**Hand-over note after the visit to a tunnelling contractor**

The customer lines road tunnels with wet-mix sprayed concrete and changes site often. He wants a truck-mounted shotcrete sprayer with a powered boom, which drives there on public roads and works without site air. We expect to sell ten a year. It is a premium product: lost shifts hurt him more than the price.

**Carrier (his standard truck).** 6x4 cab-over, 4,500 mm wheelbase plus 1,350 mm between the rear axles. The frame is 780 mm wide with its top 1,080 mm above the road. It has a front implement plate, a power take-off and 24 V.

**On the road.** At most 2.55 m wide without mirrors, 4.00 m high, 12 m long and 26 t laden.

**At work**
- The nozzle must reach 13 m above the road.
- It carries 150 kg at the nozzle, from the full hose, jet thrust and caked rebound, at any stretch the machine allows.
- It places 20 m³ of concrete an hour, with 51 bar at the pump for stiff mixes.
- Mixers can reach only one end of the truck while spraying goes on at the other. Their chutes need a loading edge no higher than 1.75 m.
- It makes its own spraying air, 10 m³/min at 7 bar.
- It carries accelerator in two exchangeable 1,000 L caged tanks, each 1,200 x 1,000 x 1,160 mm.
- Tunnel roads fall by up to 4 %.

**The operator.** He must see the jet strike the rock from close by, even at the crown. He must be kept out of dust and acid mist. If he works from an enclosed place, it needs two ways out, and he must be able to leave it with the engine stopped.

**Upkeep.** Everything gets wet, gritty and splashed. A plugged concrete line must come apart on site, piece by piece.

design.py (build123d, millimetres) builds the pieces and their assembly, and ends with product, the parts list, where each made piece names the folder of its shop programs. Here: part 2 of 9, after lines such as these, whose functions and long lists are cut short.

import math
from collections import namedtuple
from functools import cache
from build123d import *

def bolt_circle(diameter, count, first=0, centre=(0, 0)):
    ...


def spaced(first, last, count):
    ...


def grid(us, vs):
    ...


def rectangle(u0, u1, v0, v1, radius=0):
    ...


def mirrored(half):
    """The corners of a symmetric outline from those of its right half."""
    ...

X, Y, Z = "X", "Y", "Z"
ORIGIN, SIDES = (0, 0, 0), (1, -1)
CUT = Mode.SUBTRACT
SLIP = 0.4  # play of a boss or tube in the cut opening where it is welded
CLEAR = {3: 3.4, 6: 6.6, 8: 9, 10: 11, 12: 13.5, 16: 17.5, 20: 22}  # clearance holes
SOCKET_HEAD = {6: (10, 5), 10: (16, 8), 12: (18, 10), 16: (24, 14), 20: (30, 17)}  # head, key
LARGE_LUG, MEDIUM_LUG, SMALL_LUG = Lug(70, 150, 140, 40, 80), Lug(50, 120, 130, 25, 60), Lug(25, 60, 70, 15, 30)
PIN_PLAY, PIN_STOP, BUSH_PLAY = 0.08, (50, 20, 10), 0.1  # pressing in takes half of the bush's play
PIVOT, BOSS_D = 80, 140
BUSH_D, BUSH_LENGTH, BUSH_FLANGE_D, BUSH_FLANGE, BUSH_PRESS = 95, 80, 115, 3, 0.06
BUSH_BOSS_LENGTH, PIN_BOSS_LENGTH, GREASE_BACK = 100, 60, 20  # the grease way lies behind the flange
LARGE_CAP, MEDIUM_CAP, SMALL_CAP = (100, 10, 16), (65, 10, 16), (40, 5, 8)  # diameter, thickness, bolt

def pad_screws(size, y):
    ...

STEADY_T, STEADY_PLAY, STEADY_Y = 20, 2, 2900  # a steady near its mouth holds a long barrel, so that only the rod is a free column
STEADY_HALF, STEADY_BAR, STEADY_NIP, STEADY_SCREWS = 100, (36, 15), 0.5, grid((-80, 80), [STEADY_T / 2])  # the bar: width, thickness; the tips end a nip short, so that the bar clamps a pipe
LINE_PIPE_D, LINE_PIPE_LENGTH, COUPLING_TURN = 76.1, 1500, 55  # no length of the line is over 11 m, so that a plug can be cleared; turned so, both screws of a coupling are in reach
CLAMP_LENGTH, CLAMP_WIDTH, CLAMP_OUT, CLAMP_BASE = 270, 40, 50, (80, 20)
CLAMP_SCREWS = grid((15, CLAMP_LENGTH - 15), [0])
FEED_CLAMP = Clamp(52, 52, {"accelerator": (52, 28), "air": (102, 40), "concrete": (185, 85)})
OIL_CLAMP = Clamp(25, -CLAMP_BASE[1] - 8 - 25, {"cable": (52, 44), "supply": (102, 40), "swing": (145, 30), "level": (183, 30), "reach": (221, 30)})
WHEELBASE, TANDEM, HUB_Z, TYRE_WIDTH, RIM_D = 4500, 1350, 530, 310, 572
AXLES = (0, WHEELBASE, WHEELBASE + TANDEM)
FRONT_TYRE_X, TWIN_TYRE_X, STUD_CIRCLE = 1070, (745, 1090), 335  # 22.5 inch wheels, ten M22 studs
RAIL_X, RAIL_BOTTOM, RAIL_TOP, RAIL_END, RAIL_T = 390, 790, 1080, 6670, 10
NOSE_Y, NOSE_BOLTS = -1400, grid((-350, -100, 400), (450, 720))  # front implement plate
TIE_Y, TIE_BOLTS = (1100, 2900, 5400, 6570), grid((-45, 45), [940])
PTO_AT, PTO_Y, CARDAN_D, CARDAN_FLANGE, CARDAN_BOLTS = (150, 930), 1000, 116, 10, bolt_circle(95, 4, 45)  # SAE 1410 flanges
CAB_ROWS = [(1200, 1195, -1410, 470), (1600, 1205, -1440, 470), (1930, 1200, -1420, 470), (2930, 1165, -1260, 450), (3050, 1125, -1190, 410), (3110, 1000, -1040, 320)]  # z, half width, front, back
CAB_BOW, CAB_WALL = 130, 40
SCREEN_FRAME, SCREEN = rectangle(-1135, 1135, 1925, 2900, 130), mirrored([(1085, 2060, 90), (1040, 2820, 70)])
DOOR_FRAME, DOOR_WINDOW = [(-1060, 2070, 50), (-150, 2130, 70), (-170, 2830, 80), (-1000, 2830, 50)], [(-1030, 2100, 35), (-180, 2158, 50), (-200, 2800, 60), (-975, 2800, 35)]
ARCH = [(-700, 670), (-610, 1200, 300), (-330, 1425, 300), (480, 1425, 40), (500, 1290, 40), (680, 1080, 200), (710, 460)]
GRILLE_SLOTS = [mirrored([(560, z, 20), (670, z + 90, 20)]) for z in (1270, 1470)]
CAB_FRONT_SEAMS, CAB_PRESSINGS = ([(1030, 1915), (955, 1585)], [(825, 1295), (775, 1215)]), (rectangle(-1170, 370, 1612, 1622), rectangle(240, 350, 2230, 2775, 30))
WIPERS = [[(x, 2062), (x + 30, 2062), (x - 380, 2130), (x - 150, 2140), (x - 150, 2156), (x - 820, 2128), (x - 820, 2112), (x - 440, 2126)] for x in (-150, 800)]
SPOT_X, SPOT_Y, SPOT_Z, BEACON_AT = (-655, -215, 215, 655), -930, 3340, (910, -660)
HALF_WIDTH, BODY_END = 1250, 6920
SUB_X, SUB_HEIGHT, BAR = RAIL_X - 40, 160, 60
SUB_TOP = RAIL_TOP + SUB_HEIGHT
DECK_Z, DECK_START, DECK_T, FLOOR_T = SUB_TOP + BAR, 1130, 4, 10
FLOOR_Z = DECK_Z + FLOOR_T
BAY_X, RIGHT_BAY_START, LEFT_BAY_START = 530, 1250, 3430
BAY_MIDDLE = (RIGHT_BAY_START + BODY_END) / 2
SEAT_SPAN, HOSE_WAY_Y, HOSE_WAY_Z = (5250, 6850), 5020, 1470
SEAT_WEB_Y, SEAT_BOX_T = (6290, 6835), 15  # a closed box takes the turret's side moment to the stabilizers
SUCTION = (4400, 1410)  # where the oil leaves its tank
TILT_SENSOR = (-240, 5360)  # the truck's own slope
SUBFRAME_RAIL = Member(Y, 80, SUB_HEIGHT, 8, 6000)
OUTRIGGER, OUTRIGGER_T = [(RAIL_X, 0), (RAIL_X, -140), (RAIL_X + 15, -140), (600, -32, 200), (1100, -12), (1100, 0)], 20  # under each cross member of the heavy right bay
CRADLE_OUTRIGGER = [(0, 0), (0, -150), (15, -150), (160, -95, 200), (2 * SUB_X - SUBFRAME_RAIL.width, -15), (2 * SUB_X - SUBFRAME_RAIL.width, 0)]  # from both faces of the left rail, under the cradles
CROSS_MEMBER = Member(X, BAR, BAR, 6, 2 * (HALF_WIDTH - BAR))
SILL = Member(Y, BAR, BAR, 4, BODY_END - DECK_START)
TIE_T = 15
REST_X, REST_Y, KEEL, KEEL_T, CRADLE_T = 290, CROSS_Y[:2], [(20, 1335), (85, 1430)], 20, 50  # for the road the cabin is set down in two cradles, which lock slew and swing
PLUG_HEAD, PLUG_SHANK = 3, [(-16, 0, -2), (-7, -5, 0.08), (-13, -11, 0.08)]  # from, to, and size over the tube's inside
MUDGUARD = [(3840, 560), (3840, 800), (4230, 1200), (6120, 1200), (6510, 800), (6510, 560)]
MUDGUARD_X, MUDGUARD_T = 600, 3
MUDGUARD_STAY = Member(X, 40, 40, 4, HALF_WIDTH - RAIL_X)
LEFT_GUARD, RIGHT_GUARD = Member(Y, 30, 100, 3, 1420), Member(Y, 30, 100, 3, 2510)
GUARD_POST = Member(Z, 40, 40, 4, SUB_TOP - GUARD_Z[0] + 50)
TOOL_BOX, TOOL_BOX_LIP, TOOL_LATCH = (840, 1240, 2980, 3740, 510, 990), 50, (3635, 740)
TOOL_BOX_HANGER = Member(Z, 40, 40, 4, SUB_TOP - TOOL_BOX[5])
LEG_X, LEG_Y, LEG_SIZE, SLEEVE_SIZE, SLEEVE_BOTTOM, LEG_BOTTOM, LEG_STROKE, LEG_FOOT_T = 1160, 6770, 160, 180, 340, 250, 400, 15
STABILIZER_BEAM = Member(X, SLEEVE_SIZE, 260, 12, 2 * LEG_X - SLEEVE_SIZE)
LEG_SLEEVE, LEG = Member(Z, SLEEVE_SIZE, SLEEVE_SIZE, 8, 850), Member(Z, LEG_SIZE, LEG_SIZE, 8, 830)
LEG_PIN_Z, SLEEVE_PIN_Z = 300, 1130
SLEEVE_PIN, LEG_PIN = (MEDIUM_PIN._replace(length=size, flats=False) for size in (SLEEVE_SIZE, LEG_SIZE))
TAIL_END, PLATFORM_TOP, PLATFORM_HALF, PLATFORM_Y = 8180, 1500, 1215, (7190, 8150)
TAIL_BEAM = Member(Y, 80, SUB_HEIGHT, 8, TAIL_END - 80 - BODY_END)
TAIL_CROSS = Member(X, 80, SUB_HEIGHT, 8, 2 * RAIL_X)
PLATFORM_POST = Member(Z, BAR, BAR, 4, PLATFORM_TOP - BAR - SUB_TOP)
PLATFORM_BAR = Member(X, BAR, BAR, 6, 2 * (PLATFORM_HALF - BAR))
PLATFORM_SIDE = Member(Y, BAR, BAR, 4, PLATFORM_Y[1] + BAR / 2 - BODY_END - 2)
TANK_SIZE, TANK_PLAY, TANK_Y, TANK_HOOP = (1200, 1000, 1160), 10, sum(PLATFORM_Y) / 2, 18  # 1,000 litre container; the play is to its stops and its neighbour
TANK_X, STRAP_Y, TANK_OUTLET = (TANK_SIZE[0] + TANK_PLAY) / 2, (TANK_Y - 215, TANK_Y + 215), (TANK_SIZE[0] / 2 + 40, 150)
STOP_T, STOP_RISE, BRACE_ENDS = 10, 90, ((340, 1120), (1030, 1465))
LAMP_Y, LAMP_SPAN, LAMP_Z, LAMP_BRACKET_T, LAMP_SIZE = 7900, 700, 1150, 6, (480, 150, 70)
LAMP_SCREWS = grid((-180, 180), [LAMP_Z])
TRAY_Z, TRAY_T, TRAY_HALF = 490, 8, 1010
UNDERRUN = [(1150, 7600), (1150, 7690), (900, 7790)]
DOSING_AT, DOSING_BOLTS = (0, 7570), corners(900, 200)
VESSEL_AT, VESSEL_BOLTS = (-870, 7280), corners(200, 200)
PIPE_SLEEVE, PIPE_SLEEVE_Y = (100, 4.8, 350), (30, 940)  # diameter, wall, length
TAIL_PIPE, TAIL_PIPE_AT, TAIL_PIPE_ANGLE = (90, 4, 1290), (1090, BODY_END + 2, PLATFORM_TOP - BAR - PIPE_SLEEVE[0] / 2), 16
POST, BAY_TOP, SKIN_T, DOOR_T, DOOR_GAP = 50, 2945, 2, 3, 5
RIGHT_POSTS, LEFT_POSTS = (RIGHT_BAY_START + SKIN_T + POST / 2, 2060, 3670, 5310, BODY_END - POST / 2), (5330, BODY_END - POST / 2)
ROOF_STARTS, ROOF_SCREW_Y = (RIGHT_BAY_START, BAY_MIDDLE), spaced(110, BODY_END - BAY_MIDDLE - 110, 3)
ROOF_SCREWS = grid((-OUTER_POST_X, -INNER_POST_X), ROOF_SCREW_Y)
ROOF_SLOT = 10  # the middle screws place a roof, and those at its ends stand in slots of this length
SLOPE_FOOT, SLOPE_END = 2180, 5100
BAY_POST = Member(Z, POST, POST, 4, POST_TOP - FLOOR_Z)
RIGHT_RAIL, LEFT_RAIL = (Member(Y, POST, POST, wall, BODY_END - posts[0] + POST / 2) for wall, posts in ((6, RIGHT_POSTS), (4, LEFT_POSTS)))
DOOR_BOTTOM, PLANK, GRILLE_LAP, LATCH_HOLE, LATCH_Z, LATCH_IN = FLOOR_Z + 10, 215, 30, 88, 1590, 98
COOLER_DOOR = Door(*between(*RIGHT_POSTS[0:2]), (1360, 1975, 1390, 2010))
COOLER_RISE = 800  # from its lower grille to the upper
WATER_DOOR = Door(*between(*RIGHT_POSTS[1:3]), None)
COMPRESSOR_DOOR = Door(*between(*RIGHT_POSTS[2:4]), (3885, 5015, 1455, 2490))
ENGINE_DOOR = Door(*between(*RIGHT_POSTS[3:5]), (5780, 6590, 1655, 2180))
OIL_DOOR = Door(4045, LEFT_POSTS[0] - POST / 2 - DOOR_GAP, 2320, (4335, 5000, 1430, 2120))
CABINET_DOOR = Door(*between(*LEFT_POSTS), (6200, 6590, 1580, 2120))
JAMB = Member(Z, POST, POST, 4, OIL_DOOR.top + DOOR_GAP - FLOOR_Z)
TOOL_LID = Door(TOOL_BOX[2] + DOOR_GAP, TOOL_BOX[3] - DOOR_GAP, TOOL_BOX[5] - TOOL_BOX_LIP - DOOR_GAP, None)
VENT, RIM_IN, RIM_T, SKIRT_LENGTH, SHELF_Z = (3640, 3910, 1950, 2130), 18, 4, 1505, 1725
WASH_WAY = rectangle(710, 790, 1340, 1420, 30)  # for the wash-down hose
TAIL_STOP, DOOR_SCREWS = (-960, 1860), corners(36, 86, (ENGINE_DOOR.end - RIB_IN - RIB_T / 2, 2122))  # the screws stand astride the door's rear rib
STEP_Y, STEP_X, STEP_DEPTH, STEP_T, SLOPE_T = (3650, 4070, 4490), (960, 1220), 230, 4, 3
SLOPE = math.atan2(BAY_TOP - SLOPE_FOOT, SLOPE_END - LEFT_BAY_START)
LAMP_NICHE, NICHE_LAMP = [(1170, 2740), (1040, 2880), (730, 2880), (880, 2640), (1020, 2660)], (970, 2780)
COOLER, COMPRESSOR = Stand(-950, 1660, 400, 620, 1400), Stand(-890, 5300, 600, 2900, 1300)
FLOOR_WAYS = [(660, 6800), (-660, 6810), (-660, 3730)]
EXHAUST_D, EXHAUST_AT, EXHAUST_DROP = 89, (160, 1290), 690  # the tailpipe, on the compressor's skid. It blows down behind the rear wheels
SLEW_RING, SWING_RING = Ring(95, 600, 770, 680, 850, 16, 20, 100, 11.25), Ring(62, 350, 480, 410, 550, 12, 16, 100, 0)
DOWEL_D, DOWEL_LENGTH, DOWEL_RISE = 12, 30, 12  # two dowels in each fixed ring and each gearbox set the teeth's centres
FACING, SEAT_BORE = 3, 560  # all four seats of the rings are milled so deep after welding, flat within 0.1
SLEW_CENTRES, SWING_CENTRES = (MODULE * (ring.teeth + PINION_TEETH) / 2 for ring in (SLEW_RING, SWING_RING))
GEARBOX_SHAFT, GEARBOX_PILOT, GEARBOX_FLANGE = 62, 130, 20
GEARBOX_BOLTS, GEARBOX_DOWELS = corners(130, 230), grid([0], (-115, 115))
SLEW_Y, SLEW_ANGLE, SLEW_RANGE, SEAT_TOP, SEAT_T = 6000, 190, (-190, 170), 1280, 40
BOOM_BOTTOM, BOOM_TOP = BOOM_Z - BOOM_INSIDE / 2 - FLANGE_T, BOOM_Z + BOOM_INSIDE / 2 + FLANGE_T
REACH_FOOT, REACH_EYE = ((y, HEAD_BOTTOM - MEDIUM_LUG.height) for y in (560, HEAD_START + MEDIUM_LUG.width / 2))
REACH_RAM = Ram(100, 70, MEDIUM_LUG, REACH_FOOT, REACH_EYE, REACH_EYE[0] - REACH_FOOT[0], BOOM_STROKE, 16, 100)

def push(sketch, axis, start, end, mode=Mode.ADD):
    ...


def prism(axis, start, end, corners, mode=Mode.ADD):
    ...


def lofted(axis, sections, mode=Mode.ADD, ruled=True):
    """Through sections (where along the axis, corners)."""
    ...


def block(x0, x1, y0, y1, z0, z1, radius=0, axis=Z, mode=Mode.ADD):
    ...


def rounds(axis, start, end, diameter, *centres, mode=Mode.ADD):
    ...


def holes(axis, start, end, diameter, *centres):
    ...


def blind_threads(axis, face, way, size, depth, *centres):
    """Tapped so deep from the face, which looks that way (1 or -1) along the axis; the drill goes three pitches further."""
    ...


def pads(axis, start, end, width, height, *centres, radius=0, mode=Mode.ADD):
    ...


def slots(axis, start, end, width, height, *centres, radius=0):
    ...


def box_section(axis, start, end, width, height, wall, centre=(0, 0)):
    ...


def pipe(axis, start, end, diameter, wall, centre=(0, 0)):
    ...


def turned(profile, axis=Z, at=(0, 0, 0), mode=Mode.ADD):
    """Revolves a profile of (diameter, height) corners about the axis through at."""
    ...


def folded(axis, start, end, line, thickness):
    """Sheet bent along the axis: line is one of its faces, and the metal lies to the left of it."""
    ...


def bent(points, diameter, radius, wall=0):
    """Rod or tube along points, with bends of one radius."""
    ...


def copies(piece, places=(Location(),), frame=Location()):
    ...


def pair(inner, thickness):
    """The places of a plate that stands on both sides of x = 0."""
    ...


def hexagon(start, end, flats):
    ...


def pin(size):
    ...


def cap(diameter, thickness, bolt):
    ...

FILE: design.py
def make_small_cap():
    return cap(*SMALL_CAP)


def sleeve(outside, bore, length, edge=1):
    with BuildPart() as piece:
        pipe(Z, 0, length, outside, (outside - bore) / 2)
        chamfer(piece.edges().filter_by(GeomType.CIRCLE), edge)
    return piece.part


def make_bush_boss():
    with BuildPart() as piece:
        add(sleeve(BOSS_D, BUSH_D, BUSH_BOSS_LENGTH))
        holes(Y, -BOSS_D, 0, 8, (0, BUSH_BOSS_LENGTH - GREASE_BACK))
    return piece.part


def make_grease_nipple():
    with BuildPart() as piece:
        hexagon(0, 4, 9)
        turned([(0, -8), (8, -8), (8, 0), (5, 0), (5, 7), (6.5, 8), (6.5, 10), (4, 12), (0, 12)])
    return piece.part


def make_pin_boss():
    return sleeve(BOSS_D, PIVOT, PIN_BOSS_LENGTH)


def make_pivot_bush():
    outside, bore = BUSH_D + BUSH_PRESS, PIVOT + BUSH_PLAY
    with BuildPart() as piece:
        turned([(bore + 1, -BUSH_LENGTH), (outside - 1, -BUSH_LENGTH), (outside, 2 - BUSH_LENGTH), (outside, 0), (BUSH_FLANGE_D, 0), (BUSH_FLANGE_D, BUSH_FLANGE),
                (bore + 1, BUSH_FLANGE), (bore, BUSH_FLANGE - 0.5), (bore, 0.5 - BUSH_LENGTH)])
        holes(Y, -BUSH_D, 0, 6, (0, -GREASE_BACK))
    return piece.part


def wear_pad(size):
    with BuildPart() as piece:
        pads(Z, 0, size.thickness, size.width, size.length, radius=10)
    return piece.part


def pad_frame(size):
    """Takes the pad's friction. At the mouth it is screwed to the outer tube; at the heel it is welded on the inner one."""
    with BuildPart() as piece:
        pads(Z, 0, size.frame, size.width + size.bar, size.length + 2 * size.bar, radius=5)
        slots(Z, 0, size.frame, size.width + SLIP, size.length + SLIP, radius=10)
        holes(Z, 0, size.frame, size.screw, *grid([0], pad_screws(size, 0)))
    return piece.part


# ---- Hydraulic cylinders: the barrel runs along y from its eye, the rod along -y from its own
def chamber(ram):
    """Where the bore starts, and the length of the piston."""
    return 2 * ram.lug.pin + 0.2 * ram.bore, 0.35 * ram.bore


def barrel_outside(ram):
    return round(1.17 * ram.bore)


def ram_eye(lug, reach):
    half = lug.gap / 2 - 0.5
    rounds(X, -half, half, 1.8 * lug.pin)
    block(-half, half, 0, reach, -0.7 * lug.pin, 0.7 * lug.pin)
    holes(X, -half, half, lug.pin)


def barrel(ram, valve=True):
    start, piston = chamber(ram)
    neck, end, outside = 2 * ram.lug.pin, start + piston + ram.stop + ram.stroke, barrel_outside(ram)
    with BuildPart() as piece:
        ram_eye(ram.lug, neck)
        turned([(0, neck), (outside - 10, neck), (outside, neck + 5), (outside, end), (outside + 8, end), (outside + 8, end + piston), (ram.rod + 0.1, end + piston),
                (ram.rod + 0.1, end), (ram.bore, end), (ram.bore, start), (0, start)], Y)
        if valve:  # load-holding valve with both ports
            block(ram.bore / 2 + 2, outside / 2 + 40, start, start + 100, -25, 25)
    return piece.part


def rod(ram):
    start, piston = chamber(ram)
    tail = start - ram.closed
    with BuildPart() as piece:
        ram_eye(ram.lug, -1.3 * ram.lug.pin)
        turned([(0, tail), (ram.bore - 0.1, tail), (ram.bore - 0.1, tail + piston + ram.stop), (ram.rod, tail + piston + ram.stop), (ram.rod, -1.3 * ram.lug.pin), (0, -1.3 * ram.lug.pin)], Y)
    return piece.part


def steady(bore, depth):
    """A fork about y whose back lies that far toward -z. A bar is screwed down across its tips."""
    tips = bore / 2 - STEADY_NIP
    with BuildPart() as fork:
        prism(Y, 0, STEADY_T, mirrored([(bore / 2 + 20, -depth), (STEADY_HALF, tips - 40, 20), (STEADY_HALF, tips)]))
        holes(Y, 0, STEADY_T, bore)
        block(-bore / 2, bore / 2, 0, STEADY_T, 0, tips, mode=CUT)
        blind_threads(Z, tips, 1, 12, 20, *STEADY_SCREWS)
    return fork.part


def reach_steady_bore():
    return barrel_outside(REACH_RAM) + 2 * STEADY_PLAY


def make_reach_steady():
    return steady(reach_steady_bore(), BOOM_BOTTOM - REACH_FOOT[1])


def make_lance_steady():
    """It clamps the pipes of the concrete line too; the lance's barrel lies in it with play."""
    return steady(LINE_PIPE_D, SMALL_LUG.height)


def make_steady_bar():
    with BuildPart() as piece:
        pads(Z, 0, STEADY_BAR[1], 2 * STEADY_HALF, STEADY_BAR[0], (0, STEADY_T / 2), radius=10)
        holes(Z, 0, STEADY_BAR[1], CLEAR[12], *STEADY_SCREWS)
    return piece.part


# ---- Hose clamps
def clamp_block(size):
    """Both halves of a clamp, round their hoses."""
    with BuildPart() as piece:
        block(0, CLAMP_LENGTH, -CLAMP_WIDTH / 2, CLAMP_WIDTH / 2, size.rise - size.half, size.rise + size.half)
        for at, diameter in size.hoses.values():
            holes(Y, -CLAMP_WIDTH, CLAMP_WIDTH, diameter, (at, size.rise))
        rounds(Z, size.rise - size.half - 10 * (size.rise < 0), size.rise + size.half + 10 * (size.rise > 0), SOCKET_HEAD[10][0], *CLAMP_SCREWS)
    return piece.part


def make_feed_clamp():
    """With its weld plate, under z = 0."""
    with BuildPart() as piece:
        add(clamp_block(FEED_CLAMP))
        block(-5, CLAMP_LENGTH + 5, -CLAMP_BASE[0] / 2, CLAMP_BASE[0] / 2, -CLAMP_BASE[1], 0)
    return piece.part


def make_oil_clamp():
    """It hangs under its long weld plate, which carries a feed clamp too."""
    with BuildPart() as piece:
        add(clamp_block(OIL_CLAMP))
        block(-CLAMP_OUT, CLAMP_LENGTH + 10, -CLAMP_BASE[0] / 2, CLAMP_BASE[0] / 2, OIL_CLAMP.rise + OIL_CLAMP.half, -CLAMP_BASE[1])
    return piece.part


def make_inclinometer():
    with BuildPart() as piece:
        turned([(0, -12), (8, -12), (8, 0), (60, 0), (60, 28, 4), (0, 28)])
    return piece.part


# ---- Truck
def on_pto(centres):
    return [(x + PTO_AT[0], z + PTO_AT[1]) for x, z in centres]


def make_chassis():
    with BuildPart() as piece:
        for side in SIDES:
            prism(Y, NOSE_Y + 30, RAIL_END, [(side * x, z) for x, z in ((RAIL_X, RAIL_BOTTOM), (RAIL_X, RAIL_TOP), (RAIL_X - 80, RAIL_TOP), (RAIL_X - 80, RAIL_TOP - RAIL_T),
                                                                       (RAIL_X - RAIL_T, RAIL_TOP - RAIL_T), (RAIL_X - RAIL_T, RAIL_BOTTOM + RAIL_T), (RAIL_X - 80, RAIL_BOTTOM + RAIL_T), (RAIL_X - 80, RAIL_BOTTOM))])
            for middle, half in ((0, 850), (WHEELBASE + TANDEM / 2, 760)):  # leaf springs
                prism(X, *sorted((side * 300, side * (RAIL_X - 5))), [(middle - half, 740), (middle - 100, 600), (middle + 100, 600), (middle + half, 740), (middle + half, 795),
                                                                     (middle + half - 70, 795), (middle + 100, 700), (middle - 100, 700), (middle - half + 70, 795), (middle - half, 795)])
            pads(Z, RAIL_TOP, CAB_ROWS[0][0], 70, 120, *grid([side * 350], (-1150, 350)))  # cab mounts
        pads(X, RAIL_T - RAIL_X, RAIL_X - RAIL_T, 100, 180, *grid((2700, 3800, 4950, 6400), [900]))
        block(-560, 560, NOSE_Y, NOSE_Y + 40, 380, 1000)
        rounds(X, -900, 900, 130, (0, HUB_Z))
        rounds(X, -580, 580, 170, *grid(AXLES[1:], [HUB_Z]))
        for y in AXLES[1:]:  # differentials, and the spring seats
            turned([(0, -330), (150, -330), (420, -120, 60), (420, 120, 60), (150, 230), (0, 230)], Y, (0, y, HUB_Z))
            pads(Z, HUB_Z, 750, 80, 120, *grid((-340, 340), [y]))
        pads(Z, HUB_Z, 620, 80, 160, *grid((-340, 340), [0]))
        rounds(Y, AXLES[1], AXLES[2], 90, (0, HUB_Z))
        rounds(Y, 450, 1370, 170, (0, 690))
        bent([(0, 1350, 690), (0, WHEELBASE - 300, HUB_Z)], 110, 0)
        block(-290, 290, -850, 450, 640, 1180, 60, Y)  # engine
        block(RAIL_T - RAIL_X, RAIL_X - RAIL_T, -700, -600, 850, 950)
        block(-290, 290, -1200, -1050, 620, 1180)  # radiator
        block(RAIL_T - RAIL_X, RAIL_X - RAIL_T, -1180, -1070, 850, 950)
        block(-250, 270, 450, PTO_Y - 40, 590, 1040, 70, Y)  # gearbox with the power take-off
        rounds(Y, PTO_Y - 40, PTO_Y, CARDAN_D, PTO_AT)
        block(RAIL_X, 1150, 2220, 2720, 560, 900, 25, X)  # battery box
        holes(Y, PTO_Y - 25, PTO_Y, 12, *on_pto(CARDAN_BOLTS))
        holes(Y, NOSE_Y, NOSE_Y + 40, 20, *NOSE_BOLTS)
        holes(X, -RAIL_X, RAIL_X, CLEAR[20], *((y + tie, z) for tie in TIE_Y for y, z in TIE_BOLTS))
    return piece.part


def tyre(blocks):
    half, top = TYRE_WIDTH / 2, 2 * HUB_Z
    grooves = [corner for x in (-75, 0, 75) for corner in ((top, x - 6), (top - 24, x - 6), (top - 24, x + 6), (top, x + 6))]
    with BuildPart() as piece:
        turned([(RIM_D, 30 - half), (RIM_D + 30, 30 - half), (760, -half, 200), (top, 6 - half, 40), *grooves, (top, half - 6, 40), (760, half, 200), (RIM_D + 30, half - 30), (RIM_D, half - 30)], X)
        if blocks:
            with BuildSketch() as notches:
                with PolarLocations(HUB_Z, blocks):
                    Rectangle(30, 22)
            for start, end in ((-half, -95), (95, half)):
                push(notches.sketch, X, start, end, CUT)
    return piece.part


def make_front_wheel():
    edge = TYRE_WIDTH / 2 - 30
    with BuildPart() as piece:
        turned([(0, -170), (420, -170), (420, -edge), (RIM_D, -edge), (RIM_D, edge), (RIM_D + 26, edge), (RIM_D + 26, edge + 14), (RIM_D - 16, edge + 14), (RIM_D - 50, 60), (490, 60),
                (400, 135, 30), (0, 135)], X)
        holes(X, 40, 140, 45, *bolt_circle(455, 10, 18))
        add(Pos(X=135) * hub(250, 35))
    return piece.part


def make_twin_wheel():
    edge, inner = TYRE_WIDTH / 2 - 30, TWIN_TYRE_X[0] - TWIN_TYRE_X[1]
    with BuildPart() as piece:
        turned([(0, 580 - TWIN_TYRE_X[1]), (420, 580 - TWIN_TYRE_X[1]), (420, inner - edge), (RIM_D, inner - edge), (RIM_D, edge), (RIM_D + 26, edge), (RIM_D + 26, edge + 14),
                (RIM_D - 16, edge + 14), (RIM_D - 50, 70), (RIM_D - 70, -60), (400, -140, 30), (0, -140)], X)
        holes(X, -160, -60, 45, *bolt_circle(450, 10, 18))
        add(Pos(X=-140) * hub(280, 220))
    return piece.part


def hub(diameter, length):
    with BuildPart() as piece:
        turned([(0, 0), (STUD_CIRCLE + 40, 0), (STUD_CIRCLE + 40, 3), (diameter, 3), (diameter - 20, length, 15), (0, length)], X)
        rounds(X, 3, 28, 34, *bolt_circle(STUD_CIRCLE, 10))
    return piece.part


def cab_plan(half, front, back):
    return [(half, back, 90), (-half, back, 90), (-half, front + CAB_BOW, 200), (0, front - 20, 3500), (half, front + CAB_BOW, 200)]


@cache
def cab_body(proud):
    """The cab's shape, grown or shrunk."""
    with BuildPart() as body:
        lofted(Z, [(z + proud * (k == len(CAB_ROWS) - 1) - proud * (k == 0), cab_plan(half + proud, front - proud, back + proud))
                   for k, (z, half, front, back) in enumerate(CAB_ROWS if proud > -30 else CAB_ROWS[:-1])])
    return body.part


def cab_patch(axis, start, end, shape, outer, inner, opening=None):
    """What lies on or in the cab's skin inside an outline."""
    with BuildPart() as piece:
        prism(axis, start, end, shape)
        if opening:
            prism(axis, start, end, opening, CUT)
        add(cab_body(outer), mode=Mode.INTERSECT)
        add(cab_body(inner), mode=CUT)
    return piece.part


def together(*parts):
    with BuildPart() as piece:
        for part in parts:
            add(part)
    return piece.part


def deflector(side):
    return [(side * x, z, 20) for x, z in ((840, 1290), (960, 1290), (1040, 1570), (950, 1570))]


def make_cab():
    with BuildPart() as piece:
        add(cab_body(0))
        add(cab_body(-CAB_WALL), mode=CUT)
        prism(Y, -1600, -1120, SCREEN_FRAME, CUT)
        for shape in (*GRILLE_SLOTS, deflector(1), deflector(-1)):
            prism(Y, -1600, -1200, shape, CUT)
        for side in SIDES:
            span = sorted((side * 1000, side * 1300))
            prism(X, *span, DOOR_FRAME, CUT)
            prism(X, *sorted((side * 860, side * 1300)), ARCH, CUT)
            block(side * 1150, side * 1300, -330, -80, 1480, 1590, 15, X, CUT)
            for y, top in ((-1190, 1900), (-55, 2900)):  # door seams
                prism(Y, y - 5, y + 5, [(side * x, z) for x, z in ((1180, 1210), (1190, 1600), (1185, 1930), (1150 if top > 2000 else 1185, top + 31), (1300, top + 31), (1300, 1210))], CUT)
            for seam in CAB_FRONT_SEAMS:
                add(cab_patch(Y, -1600, -1120, [*((side * (x - 5), z) for x, z in seam), *((side * (x + 5), z) for x, z in reversed(seam))], 5, -6), mode=CUT)
            for pressing in CAB_PRESSINGS:
                add(cab_patch(X, *span, pressing, 5, -6), mode=CUT)
    return piece.part


def cab_seats():
    floor = CAB_ROWS[0][0] + CAB_WALL
    with BuildPart() as piece:
        block(-850, 850, -1200, 200, floor, 1500)
        block(-1050, 1050, -1220, -950, 1500, 2030, 60, X)
        for side in SIDES:
            prism(X, *sorted((side * 430, side * 950)), [(-650, 1500), (-50, 1500), (90, 2650, 50), (-60, 2650, 50), (-180, 1900, 60), (-650, 1900, 50)])
        bent([(690, -1000, 1950), (690, -850, 2180)], 70, 0)
        add(Plane((690, -850, 2180), z_dir=(0, 0.55, 0.84)) * Solid.make_cylinder(220, 30))
    return piece.part


def gutter(side):
    with BuildPart() as piece:
        prism(X, *sorted((side * 1100, side * 1200)), [(-1105, 2850), (-1060, 2850), (-1030, 2935, 30), (400, 2935), (400, 2975), (-1070, 2975, 60)])
        add(cab_body(0), mode=CUT)
        add(cab_body(18), mode=Mode.INTERSECT)
    return piece.part


def sun_visor():
    with BuildPart() as piece:
        lofted(Z, [(z, cab_plan(half, front, -800))
                   for z, half, front in ((2790, 1100, -1440), (2900, 1100, -1420), (3030, 1060, -1290))])
        block(-1200, 1200, -1150, 0, 2700, 3100, mode=CUT)
        add(cab_body(2), mode=CUT)
    return piece.part


def bumper_body(proud):
    with BuildPart() as body:
        lofted(Z, [(z, [(half + proud, -1190 + proud), (-half - proud, -1190 + proud), (-half - proud, front + CAB_BOW - proud, 70), (0, front - 20 - proud, 3500), (half + proud, front + CAB_BOW - proud, 70)])
                   for z, half, front in ((630, 1210, -1440), (1080, 1220, -1470), (1130, 1190, -1420), (CAB_ROWS[0][0], 1180, -1400))])
    return body.part


def headlamp_outline(side):
    return [(side * x, z, 30) for x, z in ((690, 810), (1070, 810), (1070, 1020), (730, 1020))]


def bumper():
    with BuildPart() as piece:
        add(bumper_body(0))
        block(-600, 600, -1600, -1100, 600, 800, mode=CUT)
        block(-600, 600, NOSE_Y, -1100, 600, CAB_ROWS[0][0], mode=CUT)
        for side in SIDES:
            prism(Y, -1600, -1300, headlamp_outline(side), CUT)
            block(side * 1130, side * 1300, -1500, -1225, 930, 1010, mode=CUT)
    return piece.part


def headlamp(side):
    with BuildPart() as piece:
        prism(Y, -1600, -1300, headlamp_outline(side))
        add(bumper_body(-8), mode=Mode.INTERSECT)
        holes(Y, -1600, -1330, 140, (side * 810, 915), (side * 975, 915))
    return piece.part


def indicator(side):
    with BuildPart() as piece:
        block(side * 1130, side * 1300, -1500, -1225, 930, 1010)
        add(bumper_body(4), mode=Mode.INTERSECT)
    return piece.part


def cab_step(side):
    with BuildPart() as piece:
        prism(X, *sorted((side * 880, side * 1190)), [(-1190, 420), (-760, 420), (-705, 670), (-625, 1150), (-625, CAB_ROWS[0][0]), (-1190, CAB_ROWS[0][0])])
        for shape in ([(-1165, 450, 15), (-780, 450, 15), (-735, 790, 15), (-1165, 790, 15)], [(-1165, 850, 15), (-720, 850, 15), (-680, 1110, 15), (-1165, 1110, 15)]):
            prism(X, *sorted((side * 920, side * 1200)), shape, CUT)
        holes(Z, 400, 860, 35, *grid((side * 1030, side * 1120), spaced(-1100, -830, 4)))
    return piece.part


def front_wing():
    with BuildPart() as piece:
        prism(X, 0, 370, [*ARCH, (670, 460), (635, 1060, 200), (380, 1290, 200), (-270, 1310, 280), (-540, 1150, 280), (-650, 670)])
    return piece.part


def door_mirror(side):
    with BuildPart() as piece:
        for bottom, top in ((2100, 2330), (2345, 2730)):
            block(side * 1270, side * 1520, -960, -850, bottom, top, 45, Y)
        bent([(side * 1100, -1090, 1900), (side * 1310, -920, 1960), (side * 1310, -920, 2860), (side * 1100, -1000, 2885)], 44, 60)
        add(cab_body(0), mode=CUT)
    return max(piece.solids(), key=lambda solid: solid.volume)


def kerb_mirror():
    with BuildPart() as piece:
        bent([(-850, -1325, 2790), (-850, -1325, 2760), (-880, -1540, 2740)], 30, 20)
        block(-990, -770, -1620, -1530, 2590, 2760, 40, Y)
    return piece.part


def lamp_bar():
    roof = CAB_ROWS[-1][0]
    with BuildPart() as piece:
        bent([(-850, SPOT_Y + 250, roof), (-850, SPOT_Y + 250, roof + 55), (-850, SPOT_Y, roof + 55), (850, SPOT_Y, roof + 55), (850, SPOT_Y + 250, roof + 55), (850, SPOT_Y + 250, roof)], 50, 40)
        rounds(Z, roof + 55, SPOT_Z - 80, 24, *grid(SPOT_X, [SPOT_Y]))
        for x in SPOT_X:
            turned([(0, -30), (216, -30), (216, -45), (240, -45), (240, 0, 8), (140, 70, 40), (0, 80)], Y, (x, SPOT_Y, SPOT_Z))
    return piece.part


def spot_glass():
    with BuildPart() as piece:
        turned([(0, -30), (216, -30), (216, -44), (100, -56, 200), (0, -56)], Y)
    return piece.part


def beacon_foot():
    with BuildPart() as piece:
        turned([(0, 0), (60, 0), (34, 30), (34, 110), (150, 150), (150, 180), (0, 180)])
    return piece.part


def beacon():
    with BuildPart() as piece:
        turned([(0, 180), (146, 180), (136, 310, 25), (0, 310)])
    return piece.part


def make_screen():
    """With both doors' windows."""
    return together(cab_patch(Y, -1600, -1120, SCREEN, -4, -12), *(cab_patch(X, *sorted((side * 1000, side * 1300)), DOOR_WINDOW, -4, -12) for side in SIDES))


def make_cab_trim():
    """Window frames, wipers, grilles, handles, gutters, mirrors, the beacons' feet and the seats."""
    return together(
        cab_patch(Y, -1600, -1120, SCREEN_FRAME, 2, -28, SCREEN), *(cab_patch(Y, -1600, -1120, wiper, 2, -4) for wiper in WIPERS),
        *(cab_patch(Y, -1600, -1200, grille, -12, -28) for grille in GRILLE_SLOTS),
        *(cab_patch(X, *sorted((side * 1000, side * 1300)), DOOR_FRAME, 2, -28, DOOR_WINDOW) for side in SIDES),
        *(cab_patch(X, *sorted((side * 1150, side * 1300)), rectangle(-330, -80, 1480, 1590, 15), 2, -28) for side in SIDES),
        *(gutter(side) for side in SIDES), *(door_mirror(side) for side in SIDES), kerb_mirror(), *copies(beacon_foot(), BEACONS), cab_seats())


def make_bumper():
    """With the deflectors, sun visor, steps, wings and air intake."""
    return together(bumper(), *(cab_patch(Y, -1600, -1200, deflector(side), 2, -28) for side in SIDES), sun_visor(), *(cab_step(side) for side in SIDES), *copies(front_wing(), pair(860, 370)), air_intake())


def make_lamp_bar():
    """With its four spots and both headlamps."""
    return together(lamp_bar(), *copies(spot_glass(), [Pos(x, SPOT_Y, SPOT_Z) for x in SPOT_X]), *(headlamp(side) for side in SIDES))


def make_signal_lamps():
    return together(*(indicator(side) for side in SIDES), *copies(beacon(), BEACONS))


def make_fuel_tank():
    """With the air tanks and the silencer, which hang on the frame as it does."""
    return together(fuel_tank(), air_tanks(), silencer())


def air_intake():
    with BuildPart() as piece:
        prism(X, -1170, -760, [(470, 1450), (800, 1450), (800, 2850), (960, 2950, 30), (960, 3150, 40), (700, 3230, 60), (470, 3230, 40)])
        slots(X, -1170, -1150, 250, 20, *grid([680], spaced(2960, 3140, 5)))
    return piece.part


def make_extinguisher():
    with BuildPart() as piece:
        turned([(0, 0), (170, 0, 15), (170, 500, 70), (50, 520), (50, 590), (0, 590)], Z, (-1080, 905, 1350))
        block(-1120, -1040, 800, 850, 1550, 1700)
    return piece.part


def silencer():
    with BuildPart() as piece:
        block(560, 1225, 740, 1330, 540, 1130, 60, X)
        block(RAIL_X, 560, 780, 900, 820, 1000)
        pipe(X, 1225, 1245, 170, 15, (1220, 650))
    return piece.part


def air_tanks():
    with BuildPart() as piece:
        for y in (1660, 1990):
            turned([(0, 480), (270, 480, 70), (270, 1160, 90), (0, 1160)], X, (0, y, 720))
        block(RAIL_X, 1000, 1560, 2090, 820, 880)
        block(900, 1000, 2000, 2090, 880, 915)
        block(900, 1000, 2000, 2500, 905, 915)
        turned([(0, 915), (140, 915), (140, 1075, 25), (0, 1075)], Z, (950, 2480, 0))  # air dryer
        block(900, 1000, 2020, 2270, 915, 1035, 10)  # protection valve and its ports
        holes(X, 990, 1000, 26, *grid((2065, 2145, 2225), (950, 1000)))
    return piece.part


def fuel_tank():
    with BuildPart() as piece:
        block(-1160, -560, 1420, 3640, 500, 1110, 110, Y)
        for y in (1750, 2500, 3300):
            block(-1165, -555, y - 25, y + 25, 495, 1115, 115, Y)
            block(-RAIL_X, -600, y - 25, y + 25, 820, 1000)
        rounds(Z, 1100, 1160, 110, (-950, 2100))
    return piece.part


# ---- Subframe and deck
def member(size):
    with BuildPart() as piece:
        box_section(size.axis, 0, size.length, size.width, size.height, size.wall)
    return piece.part


def make_plug(size):
    """Closes a box section. Its two ribs are drawn as they sit, bent over by the wall; free, they stand 0.5 further out."""
    with BuildPart() as piece:
        pads(Z, 0, PLUG_HEAD, size.width, size.height, radius=2 * size.wall)
        for start, end, grown in PLUG_SHANK:
            pads(Z, start, end, *(side - 2 * size.wall + grown for side in (size.width, size.height)), radius=size.wall + grown / 2)
    return piece.part


def make_subframe_rail():
    return member(SUBFRAME_RAIL)


def make_cross_member():
    return member(CROSS_MEMBER)


def make_outrigger():
    return panel(Y, OUTRIGGER_T, [(-x, *rest) for x, *rest in OUTRIGGER])


def make_cradle_outrigger():
    return panel(Y, OUTRIGGER_T, CRADLE_OUTRIGGER)


def make_cabin_cradle():
    (heel, low), (shoulder, high) = KEEL
    flank = lambda z: (heel + 1 + (shoulder - heel) * (z - low) / (high - low), z)
    deck, lip = DECK_Z + DECK_T, flank(high - 35)
    return panel(Y, CRADLE_T, [(-140, deck), (140, deck), (lip[0] + 25, lip[1], 10), lip, flank(low - 10), *((-x, z) for x, z in (flank(low - 10), lip)), (-lip[0] - 25, lip[1], 10)])


def make_cabin_keel():
    return panel(Y, KEEL_T, mirrored(KEEL))


def make_sill():
    return member(SILL)


def make_tie_plate():
    with BuildPart() as piece:
        block(0, TIE_T, -90, 90, 880, SUB_TOP - 50, 20, X)
        holes(X, 0, TIE_T, CLEAR[20], *TIE_BOLTS)
    return piece.part


def ring_seat_blank():
    with BuildPart() as piece:
        block(-500, 500, SEAT_SPAN[0] - SLEW_Y, SEAT_SPAN[1] - SLEW_Y, 0, SEAT_T, 30)
        holes(Z, 0, SEAT_T, SEAT_BORE)
        holes(Z, 0, SEAT_T, SLEW_RING.bolt, *bolt_circle(SLEW_RING.plain_circle, SLEW_RING.bolts, SLEW_RING.first))
        holes(Z, 0, SEAT_T, GEARBOX_PILOT + SLIP, (0, -SLEW_CENTRES))
        holes(Z, 0, SEAT_T, 16, *((y, x - SLEW_CENTRES) for x, y in GEARBOX_BOLTS))
        holes(Z, 0, SEAT_T, DOWEL_D, *ring_dowels(SLEW_RING), *((y, x - SLEW_CENTRES) for x, y in GEARBOX_DOWELS))
        holes(Z, 0, SEAT_T, 8, (TILT_SENSOR[0], TILT_SENSOR[1] - SLEW_Y))
    return piece.part


def make_ring_seat():
    with BuildPart() as piece:
        add(ring_seat_blank())
        holes(Z, SEAT_T - FACING, SEAT_T, SLEW_RING.race + 10)
    return piece.part


def make_seat_floor():
    with BuildPart() as piece:
        block(SUBFRAME_RAIL.width / 2 - SUB_X, SUB_X - SUBFRAME_RAIL.width / 2, SEAT_WEB_Y[0], SEAT_WEB_Y[1] + SEAT_BOX_T, 0, SEAT_BOX_T)
    return piece.part


def make_seat_web():
    with BuildPart() as piece:
        block(SUBFRAME_RAIL.width / 2 - SUB_X, SUB_X - SUBFRAME_RAIL.width / 2, 0, SEAT_BOX_T, RAIL_TOP + 10 + SEAT_BOX_T, SUB_TOP)
    return piece.part


def make_deck():
    with BuildPart() as piece:
        block(-BAY_X, HALF_WIDTH, DECK_START, LEFT_BAY_START, 0, DECK_T)
    return piece.part


def make_alley_floor():
    with BuildPart() as piece:
        block(-BAY_X, BAY_X, LEFT_BAY_START, SEAT_SPAN[0], 0, DECK_T)
        slots(Z, 0, DECK_T, 600, 320, (0, HOSE_WAY_Y), radius=60)
        slots(Z, 0, DECK_T, 260, 320, (250, SUCTION[0] - 80), radius=60)
    return piece.part


def bay_floor(side, start, end):
    """With the tapped holes of the machines that stand on it, and a hose opening."""
    with BuildPart() as piece:
        block(side * BAY_X, side * HALF_WIDTH, start, end, 0, FLOOR_T)
        holes(Z, 0, FLOOR_T, 10, *((x, y) for x, y in FLOOR_BOLTS if side * x > 0 and start < y < end))
        slots(Z, 0, FLOOR_T, 110, 180, *((x, y) for x, y in FLOOR_WAYS if side * x > 0 and start < y < end), radius=40)
    return piece.part


def make_front_floor():
    return bay_floor(-1, RIGHT_BAY_START, BAY_MIDDLE)


def make_rear_floor():
    with BuildPart() as piece:
        add(bay_floor(-1, BAY_MIDDLE, BODY_END))
        holes(Z, 0, FLOOR_T, EXHAUST_D + 21, (COMPRESSOR.x + EXHAUST_AT[0], COMPRESSOR.y + EXHAUST_AT[1]))
    return piece.part


def make_left_floor():
    return bay_floor(1, LEFT_BAY_START, BODY_END)


def make_mudguard():
    with BuildPart() as piece:
        folded(X, 0, HALF_WIDTH - MUDGUARD_T - MUDGUARD_X, MUDGUARD[::-1], MUDGUARD_T)
    return piece.part

def make_mudguard_lip():
    with BuildPart() as piece:
        prism(X, 0, MUDGUARD_T, [MUDGUARD[0], *((*corner, 8) for corner in MUDGUARD[1:-1]), MUDGUARD[-1], (6460, 560), (6460, 780, 8), (6100, 1150, 8), (4250, 1150, 8), (3890, 780, 8), (3890, 560)])
    return piece.part


def make_mudguard_stay():
    return member(MUDGUARD_STAY)


def make_left_guard():
    return member(LEFT_GUARD)


def make_right_guard():
    return member(RIGHT_GUARD)


def make_guard_post():
    return member(GUARD_POST)


def make_tool_box_hanger():
    return member(TOOL_BOX_HANGER)


def make_tool_box():
    x0, x1, y0, y1, z0, z1 = TOOL_BOX
    with BuildPart() as piece:
        folded(Y, y0 + 2, y1 - 2, [(x1, z1 - TOOL_BOX_LIP), (x1, z1), (x0, z1), (x0, z0), (x1 - 3, z0)], 2)
    return piece.part


def make_tool_box_end():
    with BuildPart() as piece:
        block(*TOOL_BOX[:2], 0, 2, *TOOL_BOX[4:], 5, Y)
    return piece.part


def make_tool_box_lid():
    with BuildPart() as piece:
        block(TOOL_BOX[1] - 2, TOOL_BOX[1], TOOL_LID.start, TOOL_LID.end, TOOL_BOX[4], TOOL_LID.top, 5, X)
        holes(X, 0, HALF_WIDTH, LATCH_HOLE, TOOL_LATCH)
    return piece.part


# ---- Stabilizers
def make_stabilizer_beam():
    return member(STABILIZER_BEAM)


def make_leg_sleeve():
    with BuildPart() as piece:
        add(member(LEG_SLEEVE))
        holes(X, -SLEEVE_SIZE, SLEEVE_SIZE, MEDIUM_LUG.pin, (0, SLEEVE_PIN_Z - SLEEVE_BOTTOM))
    return piece.part


def make_sleeve_lid():
    with BuildPart() as piece:
        pads(Z, 0, 10, SLEEVE_SIZE, SLEEVE_SIZE, radius=2 * LEG_SLEEVE.wall)
        slots(Z, 0, 10, 90, 44, (0, 52), radius=15)
    return piece.part


def make_leg():
    with BuildPart() as piece:
        add(member(LEG))
        holes(X, -LEG_SIZE, LEG_SIZE, MEDIUM_LUG.pin, (0, LEG_PIN_Z - LEG_BOTTOM))
    return piece.part


def make_leg_foot():
    with BuildPart() as piece:
        pads(Z, -LEG_FOOT_T, 0, 200, 250, radius=30)
    return piece.part


def make_sleeve_pin():
    return pin(SLEEVE_PIN)


def make_leg_pin():
    return pin(LEG_PIN)


# ---- Tail
def make_tail_beam():
    return member(TAIL_BEAM)


def make_tail_cross():
    return member(TAIL_CROSS)


def make_platform_post():
    return member(PLATFORM_POST)


def make_platform_bar():
    return member(PLATFORM_BAR)


def make_platform_side():
    return member(PLATFORM_SIDE)


def make_tank_stop():
    with BuildPart() as piece:
        block(-130, 130, -STOP_T, 0, -BAR, STOP_RISE, 10, Y)
    return piece.part


def make_corner_plate():
    """Two of them meet at x = 0 round a pallet's corner."""
    return panel(Y, STOP_T, [(0, 0), (75, 0), (75, -BAR, 10), (135, -BAR, 10), (135, STOP_RISE, 25), (0, STOP_RISE)])


def make_platform_brace():
    with BuildPart() as piece:
        with BuildSketch() as bar:
            SlotCenterPoint(Vector(*BRACE_ENDS[0]) / 2 + Vector(*BRACE_ENDS[1]) / 2, BRACE_ENDS[1], 50)
        push(bar.sketch, Y, -STOP_T / 2, STOP_T / 2)
    return piece.part


def make_post_gusset():
    return panel(X, 10, [(0, 0), (0, PLATFORM_POST.length), (-15, PLATFORM_POST.length), (-130, 15), (-130, 0)])


def make_pipe_sleeve():
    return tube(*PIPE_SLEEVE)


def make_tail_pipe():
    diameter, wall, length = TAIL_PIPE
    slant = diameter * math.tan(math.radians(TAIL_PIPE_ANGLE))
    with BuildPart() as piece:
        pipe(Y, -diameter, length, diameter, wall)
        prism(Z, -diameter, diameter, [(-diameter, slant), (diameter, -slant), (diameter, -2 * diameter), (-diameter, -2 * diameter)], CUT)
    return piece.part


def make_lamp_bracket():
    half = LAMP_SPAN / 2
    with BuildPart() as piece:
        folded(Z, 900, 1260, [(half, -140), (half, 0), (-half, 0), (-half, -140)], LAMP_BRACKET_T)
        holes(Y, -LAMP_BRACKET_T, 0, CLEAR[6], *LAMP_SCREWS)
        holes(Y, -LAMP_BRACKET_T, 0, 20, (0, LAMP_Z))
    return piece.part


def make_lamp_cage():
    width, height, depth = (size + 24 for size in LAMP_SIZE)
    with BuildPart() as piece:
        folded(Z, LAMP_Z - height / 2, LAMP_Z + height / 2, [(width / 2, 0), (width / 2, depth), (-width / 2, depth), (-width / 2, 0)], 2)
        slots(Y, depth - 2, depth, 50, 46, *grid(spaced(-203, 203, 8), spaced(LAMP_Z - 54, LAMP_Z + 54, 3)))
    return piece.part


def make_tail_lamp():
    with BuildPart() as piece:
        pads(Y, 0, LAMP_SIZE[2], *LAMP_SIZE[:2], (0, LAMP_Z), radius=15)
        holes(Y, 0, 15, 6, *LAMP_SCREWS)
    return piece.part


def make_reflector():
    with BuildPart() as piece:
        pads(Y, 0, 12, 36, 100)
    return piece.part


def make_tray_hanger():
    front = LEG_Y + SLEEVE_SIZE / 2
    with BuildPart() as piece:
        prism(X, 0, 10, [(front, TRAY_Z), (7380, TRAY_Z), (7380, TRAY_Z + 60), (front + 120, RAIL_TOP - 20), (front, RAIL_TOP - 20)])
    return piece.part


def make_tray():
    with BuildPart() as piece:
        prism(Z, -TRAY_T, 0, mirrored([(TRAY_HALF, LEG_Y + SLEEVE_SIZE / 2, 20), (TRAY_HALF, 7520, 40), UNDERRUN[0], (*UNDERRUN[1], 9), (*UNDERRUN[2], 9)]))
        holes(Z, -TRAY_T, 0, 8, *TRAY_BOLTS)
    return piece.part


def make_underrun_bar():
    with BuildPart() as piece:
        folded(Z, -70, 0, mirrored(UNDERRUN)[::-1], 6)
    return piece.part


def make_dosing_pump():
    """Progressive-cavity pump with its hydraulic motor, on a base."""
    with BuildPart() as piece:
        pads(Z, 0, 8, 1000, 240, radius=15)
        pads(Z, 8, 160, 40, 100, *grid((-380, 0, 380), [0]))
        turned([(0, -620), (110, -620), (110, -450), (170, -450), (170, -220), (130, -220), (130, 20), (150, 20), (150, 50), (100, 50), (100, 520), (160, 520), (160, 640, 20), (0, 640)], X, (0, 0, 200))
        rounds(Z, 200, 330, 60, (-100, 0), (590, 0))
        turned([(0, 560), (130, 560), (130, 700), (30, 700), (30, 900), (130, 900, 8), (130, 950), (116, 950), (116, 946), (0, 946)], X, (0, 0, 385))  # damper and pressure gauge
        holes(Z, 0, 8, CLEAR[8], *DOSING_BOLTS)
    return piece.part


def make_vessel():
    with BuildPart() as piece:
        pads(Z, 0, 8, 230, 230, radius=15)
        pads(Z, 8, 230, 20, 20, *bolt_circle(190, 4))
        turned([(0, 170), (240, 170, 50), (240, 630, 50), (70, 640), (70, 700), (0, 700)])
        holes(Z, 0, 8, CLEAR[8], *VESSEL_BOLTS)
    return piece.part


def make_tank_pallet():
    """With its cage and the plate on it."""
    width, depth, height = TANK_SIZE
    with BuildPart() as piece:
        pads(Z, 0, 135, width, depth, radius=50)
        slots(Y, -depth, depth, 380, 85, (-270, 62), (270, 62))
        slots(X, -width, width, 300, 85, (-220, 62), (220, 62))
        with BuildSketch() as hoop:
            RectangleRounded(width, depth, 120)
            RectangleRounded(width - 28, depth - 28, 106, mode=CUT)
        for z in (135, *spaced(330, height, 5)):
            push(hoop.sketch, Z, z, z + TANK_HOOP)
        pads(Z, 135, height + 10, 16, 16, *grid(spaced(-450, 450, 6), (12 - depth / 2, depth / 2 - 12)), *grid((12 - width / 2, width / 2 - 12), (-350, -215, 215, 350)))
        block(width / 2, width / 2 + 1, -380, 180, 535, 950)
    return piece.part


def make_tank_bottle():
    width, depth, height = TANK_SIZE
    with BuildPart() as piece:
        pads(Z, 135, height - 20, width - 44, depth - 44, radius=110)
        fillet(piece.edges().filter_by(Plane.XY), 60)
        slots(Z, 160, height - 45, width - 94, depth - 94, radius=85)
        block(width / 2 - 155, width / 2 - 40, -145, 145, 150, 335, 60, X)
        rounds(Z, height - 20, height, 180)
        block(width / 2 - 140, width, -130, 130, 100, 320, 50, X, CUT)
        rounds(X, width / 2 - 150, width / 2 - 30, 85, (0, 215))
        bent([(width / 2 - 30, 0, 215), (TANK_OUTLET[0], 0, 215), (TANK_OUTLET[0], 0, TANK_OUTLET[1])], 40, 35)
        block(width / 2 - 100, width / 2 - 60, -70, 70, 250, 275)
    return piece.part


def make_strap():
    top, cage = PLATFORM_TOP + TANK_SIZE[2] + TANK_HOOP, TANK_X + TANK_SIZE[0] / 2 + 1
    outer, inner, under = PLATFORM_HALF + 1, PLATFORM_HALF - BAR, PLATFORM_TOP - BAR
    with BuildPart() as piece:
        prism(Y, -22, 22, mirrored([(cage + 2, top + 2), (outer + 2, PLATFORM_TOP), (outer + 2, under - 2), (inner - 2, under - 2), (inner - 2, PLATFORM_TOP), (inner, PLATFORM_TOP), (inner, under),
                                    (outer, under), (outer, PLATFORM_TOP), (cage, top)]))
    return piece.part


def make_ratchet():
    """It lies on the strap at x = 0."""
    with BuildPart() as piece:
        block(-32, 0, -28, 28, 380, 550, 12, Y)
        block(-32, -7, -22, 22, 380, 520, mode=CUT)
    return piece.part


# ---- Machinery bays
def make_bay_post():
    return member(BAY_POST)


def make_right_rail():
    with BuildPart() as piece:
        add(member(RIGHT_RAIL))
        holes(Z, POST / 2 - RIGHT_RAIL.wall, POST / 2, 6, *((0, start + y - BODY_END + RIGHT_RAIL.length) for start in ROOF_STARTS for y in ROOF_SCREW_Y))
    return piece.part


def make_jamb():
    return member(JAMB)


def make_left_rail():
    return member(LEFT_RAIL)


def panel(axis, thickness, shape, *openings):
    with BuildPart() as piece:
        prism(axis, 0, thickness, shape)
        for opening in openings:
            prism(axis, 0, thickness, opening, CUT)
    return piece.part


def hose_way(y):
    return rectangle(y - 180, y + 180, HOSE_WAY_Z - 120, HOSE_WAY_Z + 120, 50)


def make_right_roof():
    with BuildPart() as piece:
        block(-HALF_WIDTH, -BAY_X, 0, BODY_END - BAY_MIDDLE, 0, SKIN_T)
        holes(Z, 0, SKIN_T, CLEAR[6], *ROOF_SCREWS)
        with BuildSketch():
            with Locations(*(at for at in ROOF_SCREWS if at[1] != ROOF_SCREW_Y[1])):
                SlotOverall(ROOF_SLOT, CLEAR[6], rotation=90)
        extrude(amount=SKIN_T, mode=CUT)
    return piece.part


def make_right_wall():
    return panel(X, SKIN_T, rectangle(0, BODY_END - BAY_MIDDLE, FLOOR_Z, BAY_TOP - SKIN_T), rectangle(1150, 1650, 2350, 2750, 50), hose_way(HOSE_WAY_Y - BAY_MIDDLE))


def make_front_wall():
    return panel(Y, SKIN_T, rectangle(-HALF_WIDTH, -BAY_X - SKIN_T, FLOOR_Z, BAY_TOP - SKIN_T))


def make_rear_wall():
    with BuildPart() as wall:
        add(panel(Y, SKIN_T, rectangle(-HALF_WIDTH, HALF_WIDTH, SUB_TOP, BAY_TOP), WASH_WAY, *([(side * x, z, 10) for x, z in LAMP_NICHE] for side in SIDES)))
        holes(Y, 0, SKIN_T, CLEAR[8], TAIL_STOP)
    return wall.part


def make_niche():
    with BuildPart() as piece:
        folded(X, -235, 235, [(0, 2885), (-90, 2885), (-90, 2625), (0, 2625)], SKIN_T)
        holes(Y, -90, -80, CLEAR[8], (0, NICHE_LAMP[1]))
    return piece.part


def make_work_lamp():
    """It shines along y, and is screwed on from behind."""
    with BuildPart() as piece:
        turned([(0, 0), (60, 0), (120, 45), (120, 75, 6), (0, 80)], Y)
        holes(Y, 0, 20, 8)
    return piece.part


def make_left_roof():
    return panel(Z, SKIN_T, rectangle(BAY_X, HALF_WIDTH, SLOPE_END + 1, BODY_END))


def slope_outline(end):
    return [(LEFT_BAY_START, FLOOR_Z), (end, FLOOR_Z), (end, BAY_TOP - SKIN_T), (SLOPE_END, BAY_TOP - SKIN_T), (LEFT_BAY_START, SLOPE_FOOT)]


def make_left_wall():
    return panel(X, SKIN_T, slope_outline(BODY_END), hose_way(HOSE_WAY_Y), rectangle(SUCTION[0] - 60, SUCTION[0] + 60, SUCTION[1] - 60, SUCTION[1] + 60, 50))


def make_left_side():
    shape = slope_outline(LEFT_POSTS[0] - POST / 2)
    jamb, lintel = OIL_DOOR.start - DOOR_GAP - POST, OIL_DOOR.top + DOOR_GAP
    with BuildPart() as piece:
        prism(X, 0, DOOR_T, [shape[0], (jamb, FLOOR_Z), (jamb, lintel), (shape[1][0], lintel), *shape[2:]])
        slots(X, 0, DOOR_T, VENT[1] - VENT[0], 24, *grid([(VENT[0] + VENT[1]) / 2], spaced(*VENT[2:], 5)), radius=8)
    return piece.part


def make_slope():
    with BuildPart() as piece:
        folded(X, BAY_X + SKIN_T, HALF_WIDTH - DOOR_T, [(SLOPE_END, BAY_TOP), (LEFT_BAY_START, SLOPE_FOOT), (LEFT_BAY_START, FLOOR_Z)], SLOPE_T)
        block(620, 1190, LEFT_BAY_START - 1, LEFT_BAY_START + 5, FLOOR_Z + 40, 2140, 15, Y, CUT)
    return piece.part


def make_recess():
    with BuildPart() as piece:
        folded(Z, FLOOR_Z, 2160, [(1210, 0), (1210, 160), (600, 160), (600, 0)], SKIN_T)
    return piece.part


def make_recess_shelf():
    return panel(Z, 3, rectangle(600 + SKIN_T, 1210 - SKIN_T, 0, 160 - SKIN_T, 2 * SKIN_T))


def make_slope_step():
    rise = STEP_DEPTH * math.tan(SLOPE)
    with BuildPart() as piece:
        folded(X, *STEP_X, [(STEP_DEPTH - STEP_T / math.tan(SLOPE), rise), (0, rise), (0, STEP_T * math.tan(SLOPE))], STEP_T)
    return piece.part


def latches(door):
    rear, front = door.end - LATCH_IN, door.start + LATCH_IN
    return [(rear, (sum(door.opening[2:]) + COOLER_RISE) / 2)] if door is COOLER_DOOR else [(rear, LATCH_Z), (front, LATCH_Z)]


def seams(door):
    """Where the planks meet: (y0, y1, z), broken by the opening."""
    y0, y1, z0, z1 = door.opening or (0, 0, 0, 0)
    levels = [DOOR_BOTTOM + PLANK * k for k in range(1, int((door.top - DOOR_BOTTOM - 80) / PLANK) + 1)] if door is not COOLER_DOOR else []
    return [(*span, z) for z in levels for span in ([(door.start + 5, y0 - 5), (y1 + 5, door.end - 5)] if z0 - 5 < z < z1 + 5 else [(door.start + 5, door.end - 5)])]


def door_leaf(door, side):
    """Its face lies on x = 0 and looks toward that side; top and bottom are folded in."""
    line = [(-30 * side, DOOR_BOTTOM), (0, DOOR_BOTTOM), (0, door.top), (-30 * side, door.top)]
    with BuildPart() as piece:
        folded(Y, door.start, door.end, line[::side], DOOR_T)
        if door.opening:
            block(-10, 10, *door.opening, 70 if door is CABINET_DOOR else 5, X, CUT)
        if door is COOLER_DOOR:
            block(-10, 10, *door.opening[:2], *(z + COOLER_RISE for z in door.opening[2:]), 5, X, CUT)
        holes(X, -10, 10, LATCH_HOLE, *latches(door))
        for y0, y1, z in seams(door):
            block(-0.3 * side, side, y0, y1, z - 1.5, z + 1.5, mode=CUT)
    return piece.part


def make_cooler_door():
    return door_leaf(COOLER_DOOR, -1)


def make_water_door():
    return door_leaf(WATER_DOOR, -1)


def make_compressor_door():
    return door_leaf(COMPRESSOR_DOOR, -1)


def make_engine_door():
    with BuildPart() as door:
        add(door_leaf(ENGINE_DOOR, -1))
        holes(X, 0, DOOR_T, 6, *DOOR_SCREWS)
    return door.part


def make_oil_door():
    return door_leaf(OIL_DOOR, 1)


def make_cabinet_door():
    return door_leaf(CABINET_DOOR, 1)


def grille(door, columns, rows, bar):
    y0, y1, z0, z1 = door.opening
    width, height = (y1 - y0 + bar) / columns, (z1 - z0 + bar) / rows
    with BuildPart() as piece:
        block(0, SKIN_T, y0 - GRILLE_LAP, y1 + GRILLE_LAP, z0 - GRILLE_LAP, z1 + GRILLE_LAP, 10, X)
        slots(X, 0, SKIN_T, width - bar, height - bar, *((y0 - bar / 2 + width * (i + 0.5), z0 - bar / 2 + height * (k + 0.5)) for i in range(columns) for k in range(rows)))
    return piece.part


def make_cooler_grille():
    return grille(COOLER_DOOR, 1, 15, 20)


def make_compressor_grille():
    return grille(COMPRESSOR_DOOR, 4, 26, 24)


def make_engine_grille():
    return grille(ENGINE_DOOR, 14, 9, 14)


def make_oil_grille():
    return grille(OIL_DOOR, 1, 17, 22)


def rim(opening, outside, inside, thickness, *bars):
    """A flat frame that reaches so far outside and inside an opening, with bars across it at these heights."""
    y0, y1, z0, z1 = opening
    levels = [z0, *bars, z1]
    return panel(X, thickness, rectangle(y0 - outside, y1 + outside, z0 - outside, z1 + outside, 10), *(rectangle(y0 + inside, y1 - inside, low + inside, high - inside, 5) for low, high in zip(levels, levels[1:])))


def make_compressor_rim():
    return rim(COMPRESSOR_DOOR.opening, GRILLE_LAP, RIM_IN, RIM_T, sum(COMPRESSOR_DOOR.opening[2:]) / 2)


def make_engine_rim():
    return rim(ENGINE_DOOR.opening, GRILLE_LAP, RIM_IN, RIM_T)


def make_oil_rim():
    return rim(OIL_DOOR.opening, GRILLE_LAP, RIM_IN, RIM_T)


def make_vent_rim():
    return rim((*VENT[:2], VENT[2] - 12, VENT[3] + 12), 28, -2, RIM_T)


def make_window_frame():
    y0, y1, z0, z1 = CABINET_DOOR.opening
    return panel(X, 4, rectangle(y0 - 48, y1 + 48, z0 - 48, z1 + 48, 10), rectangle(y0 - 15, y1 + 15, z0 - 15, z1 + 15, 85))
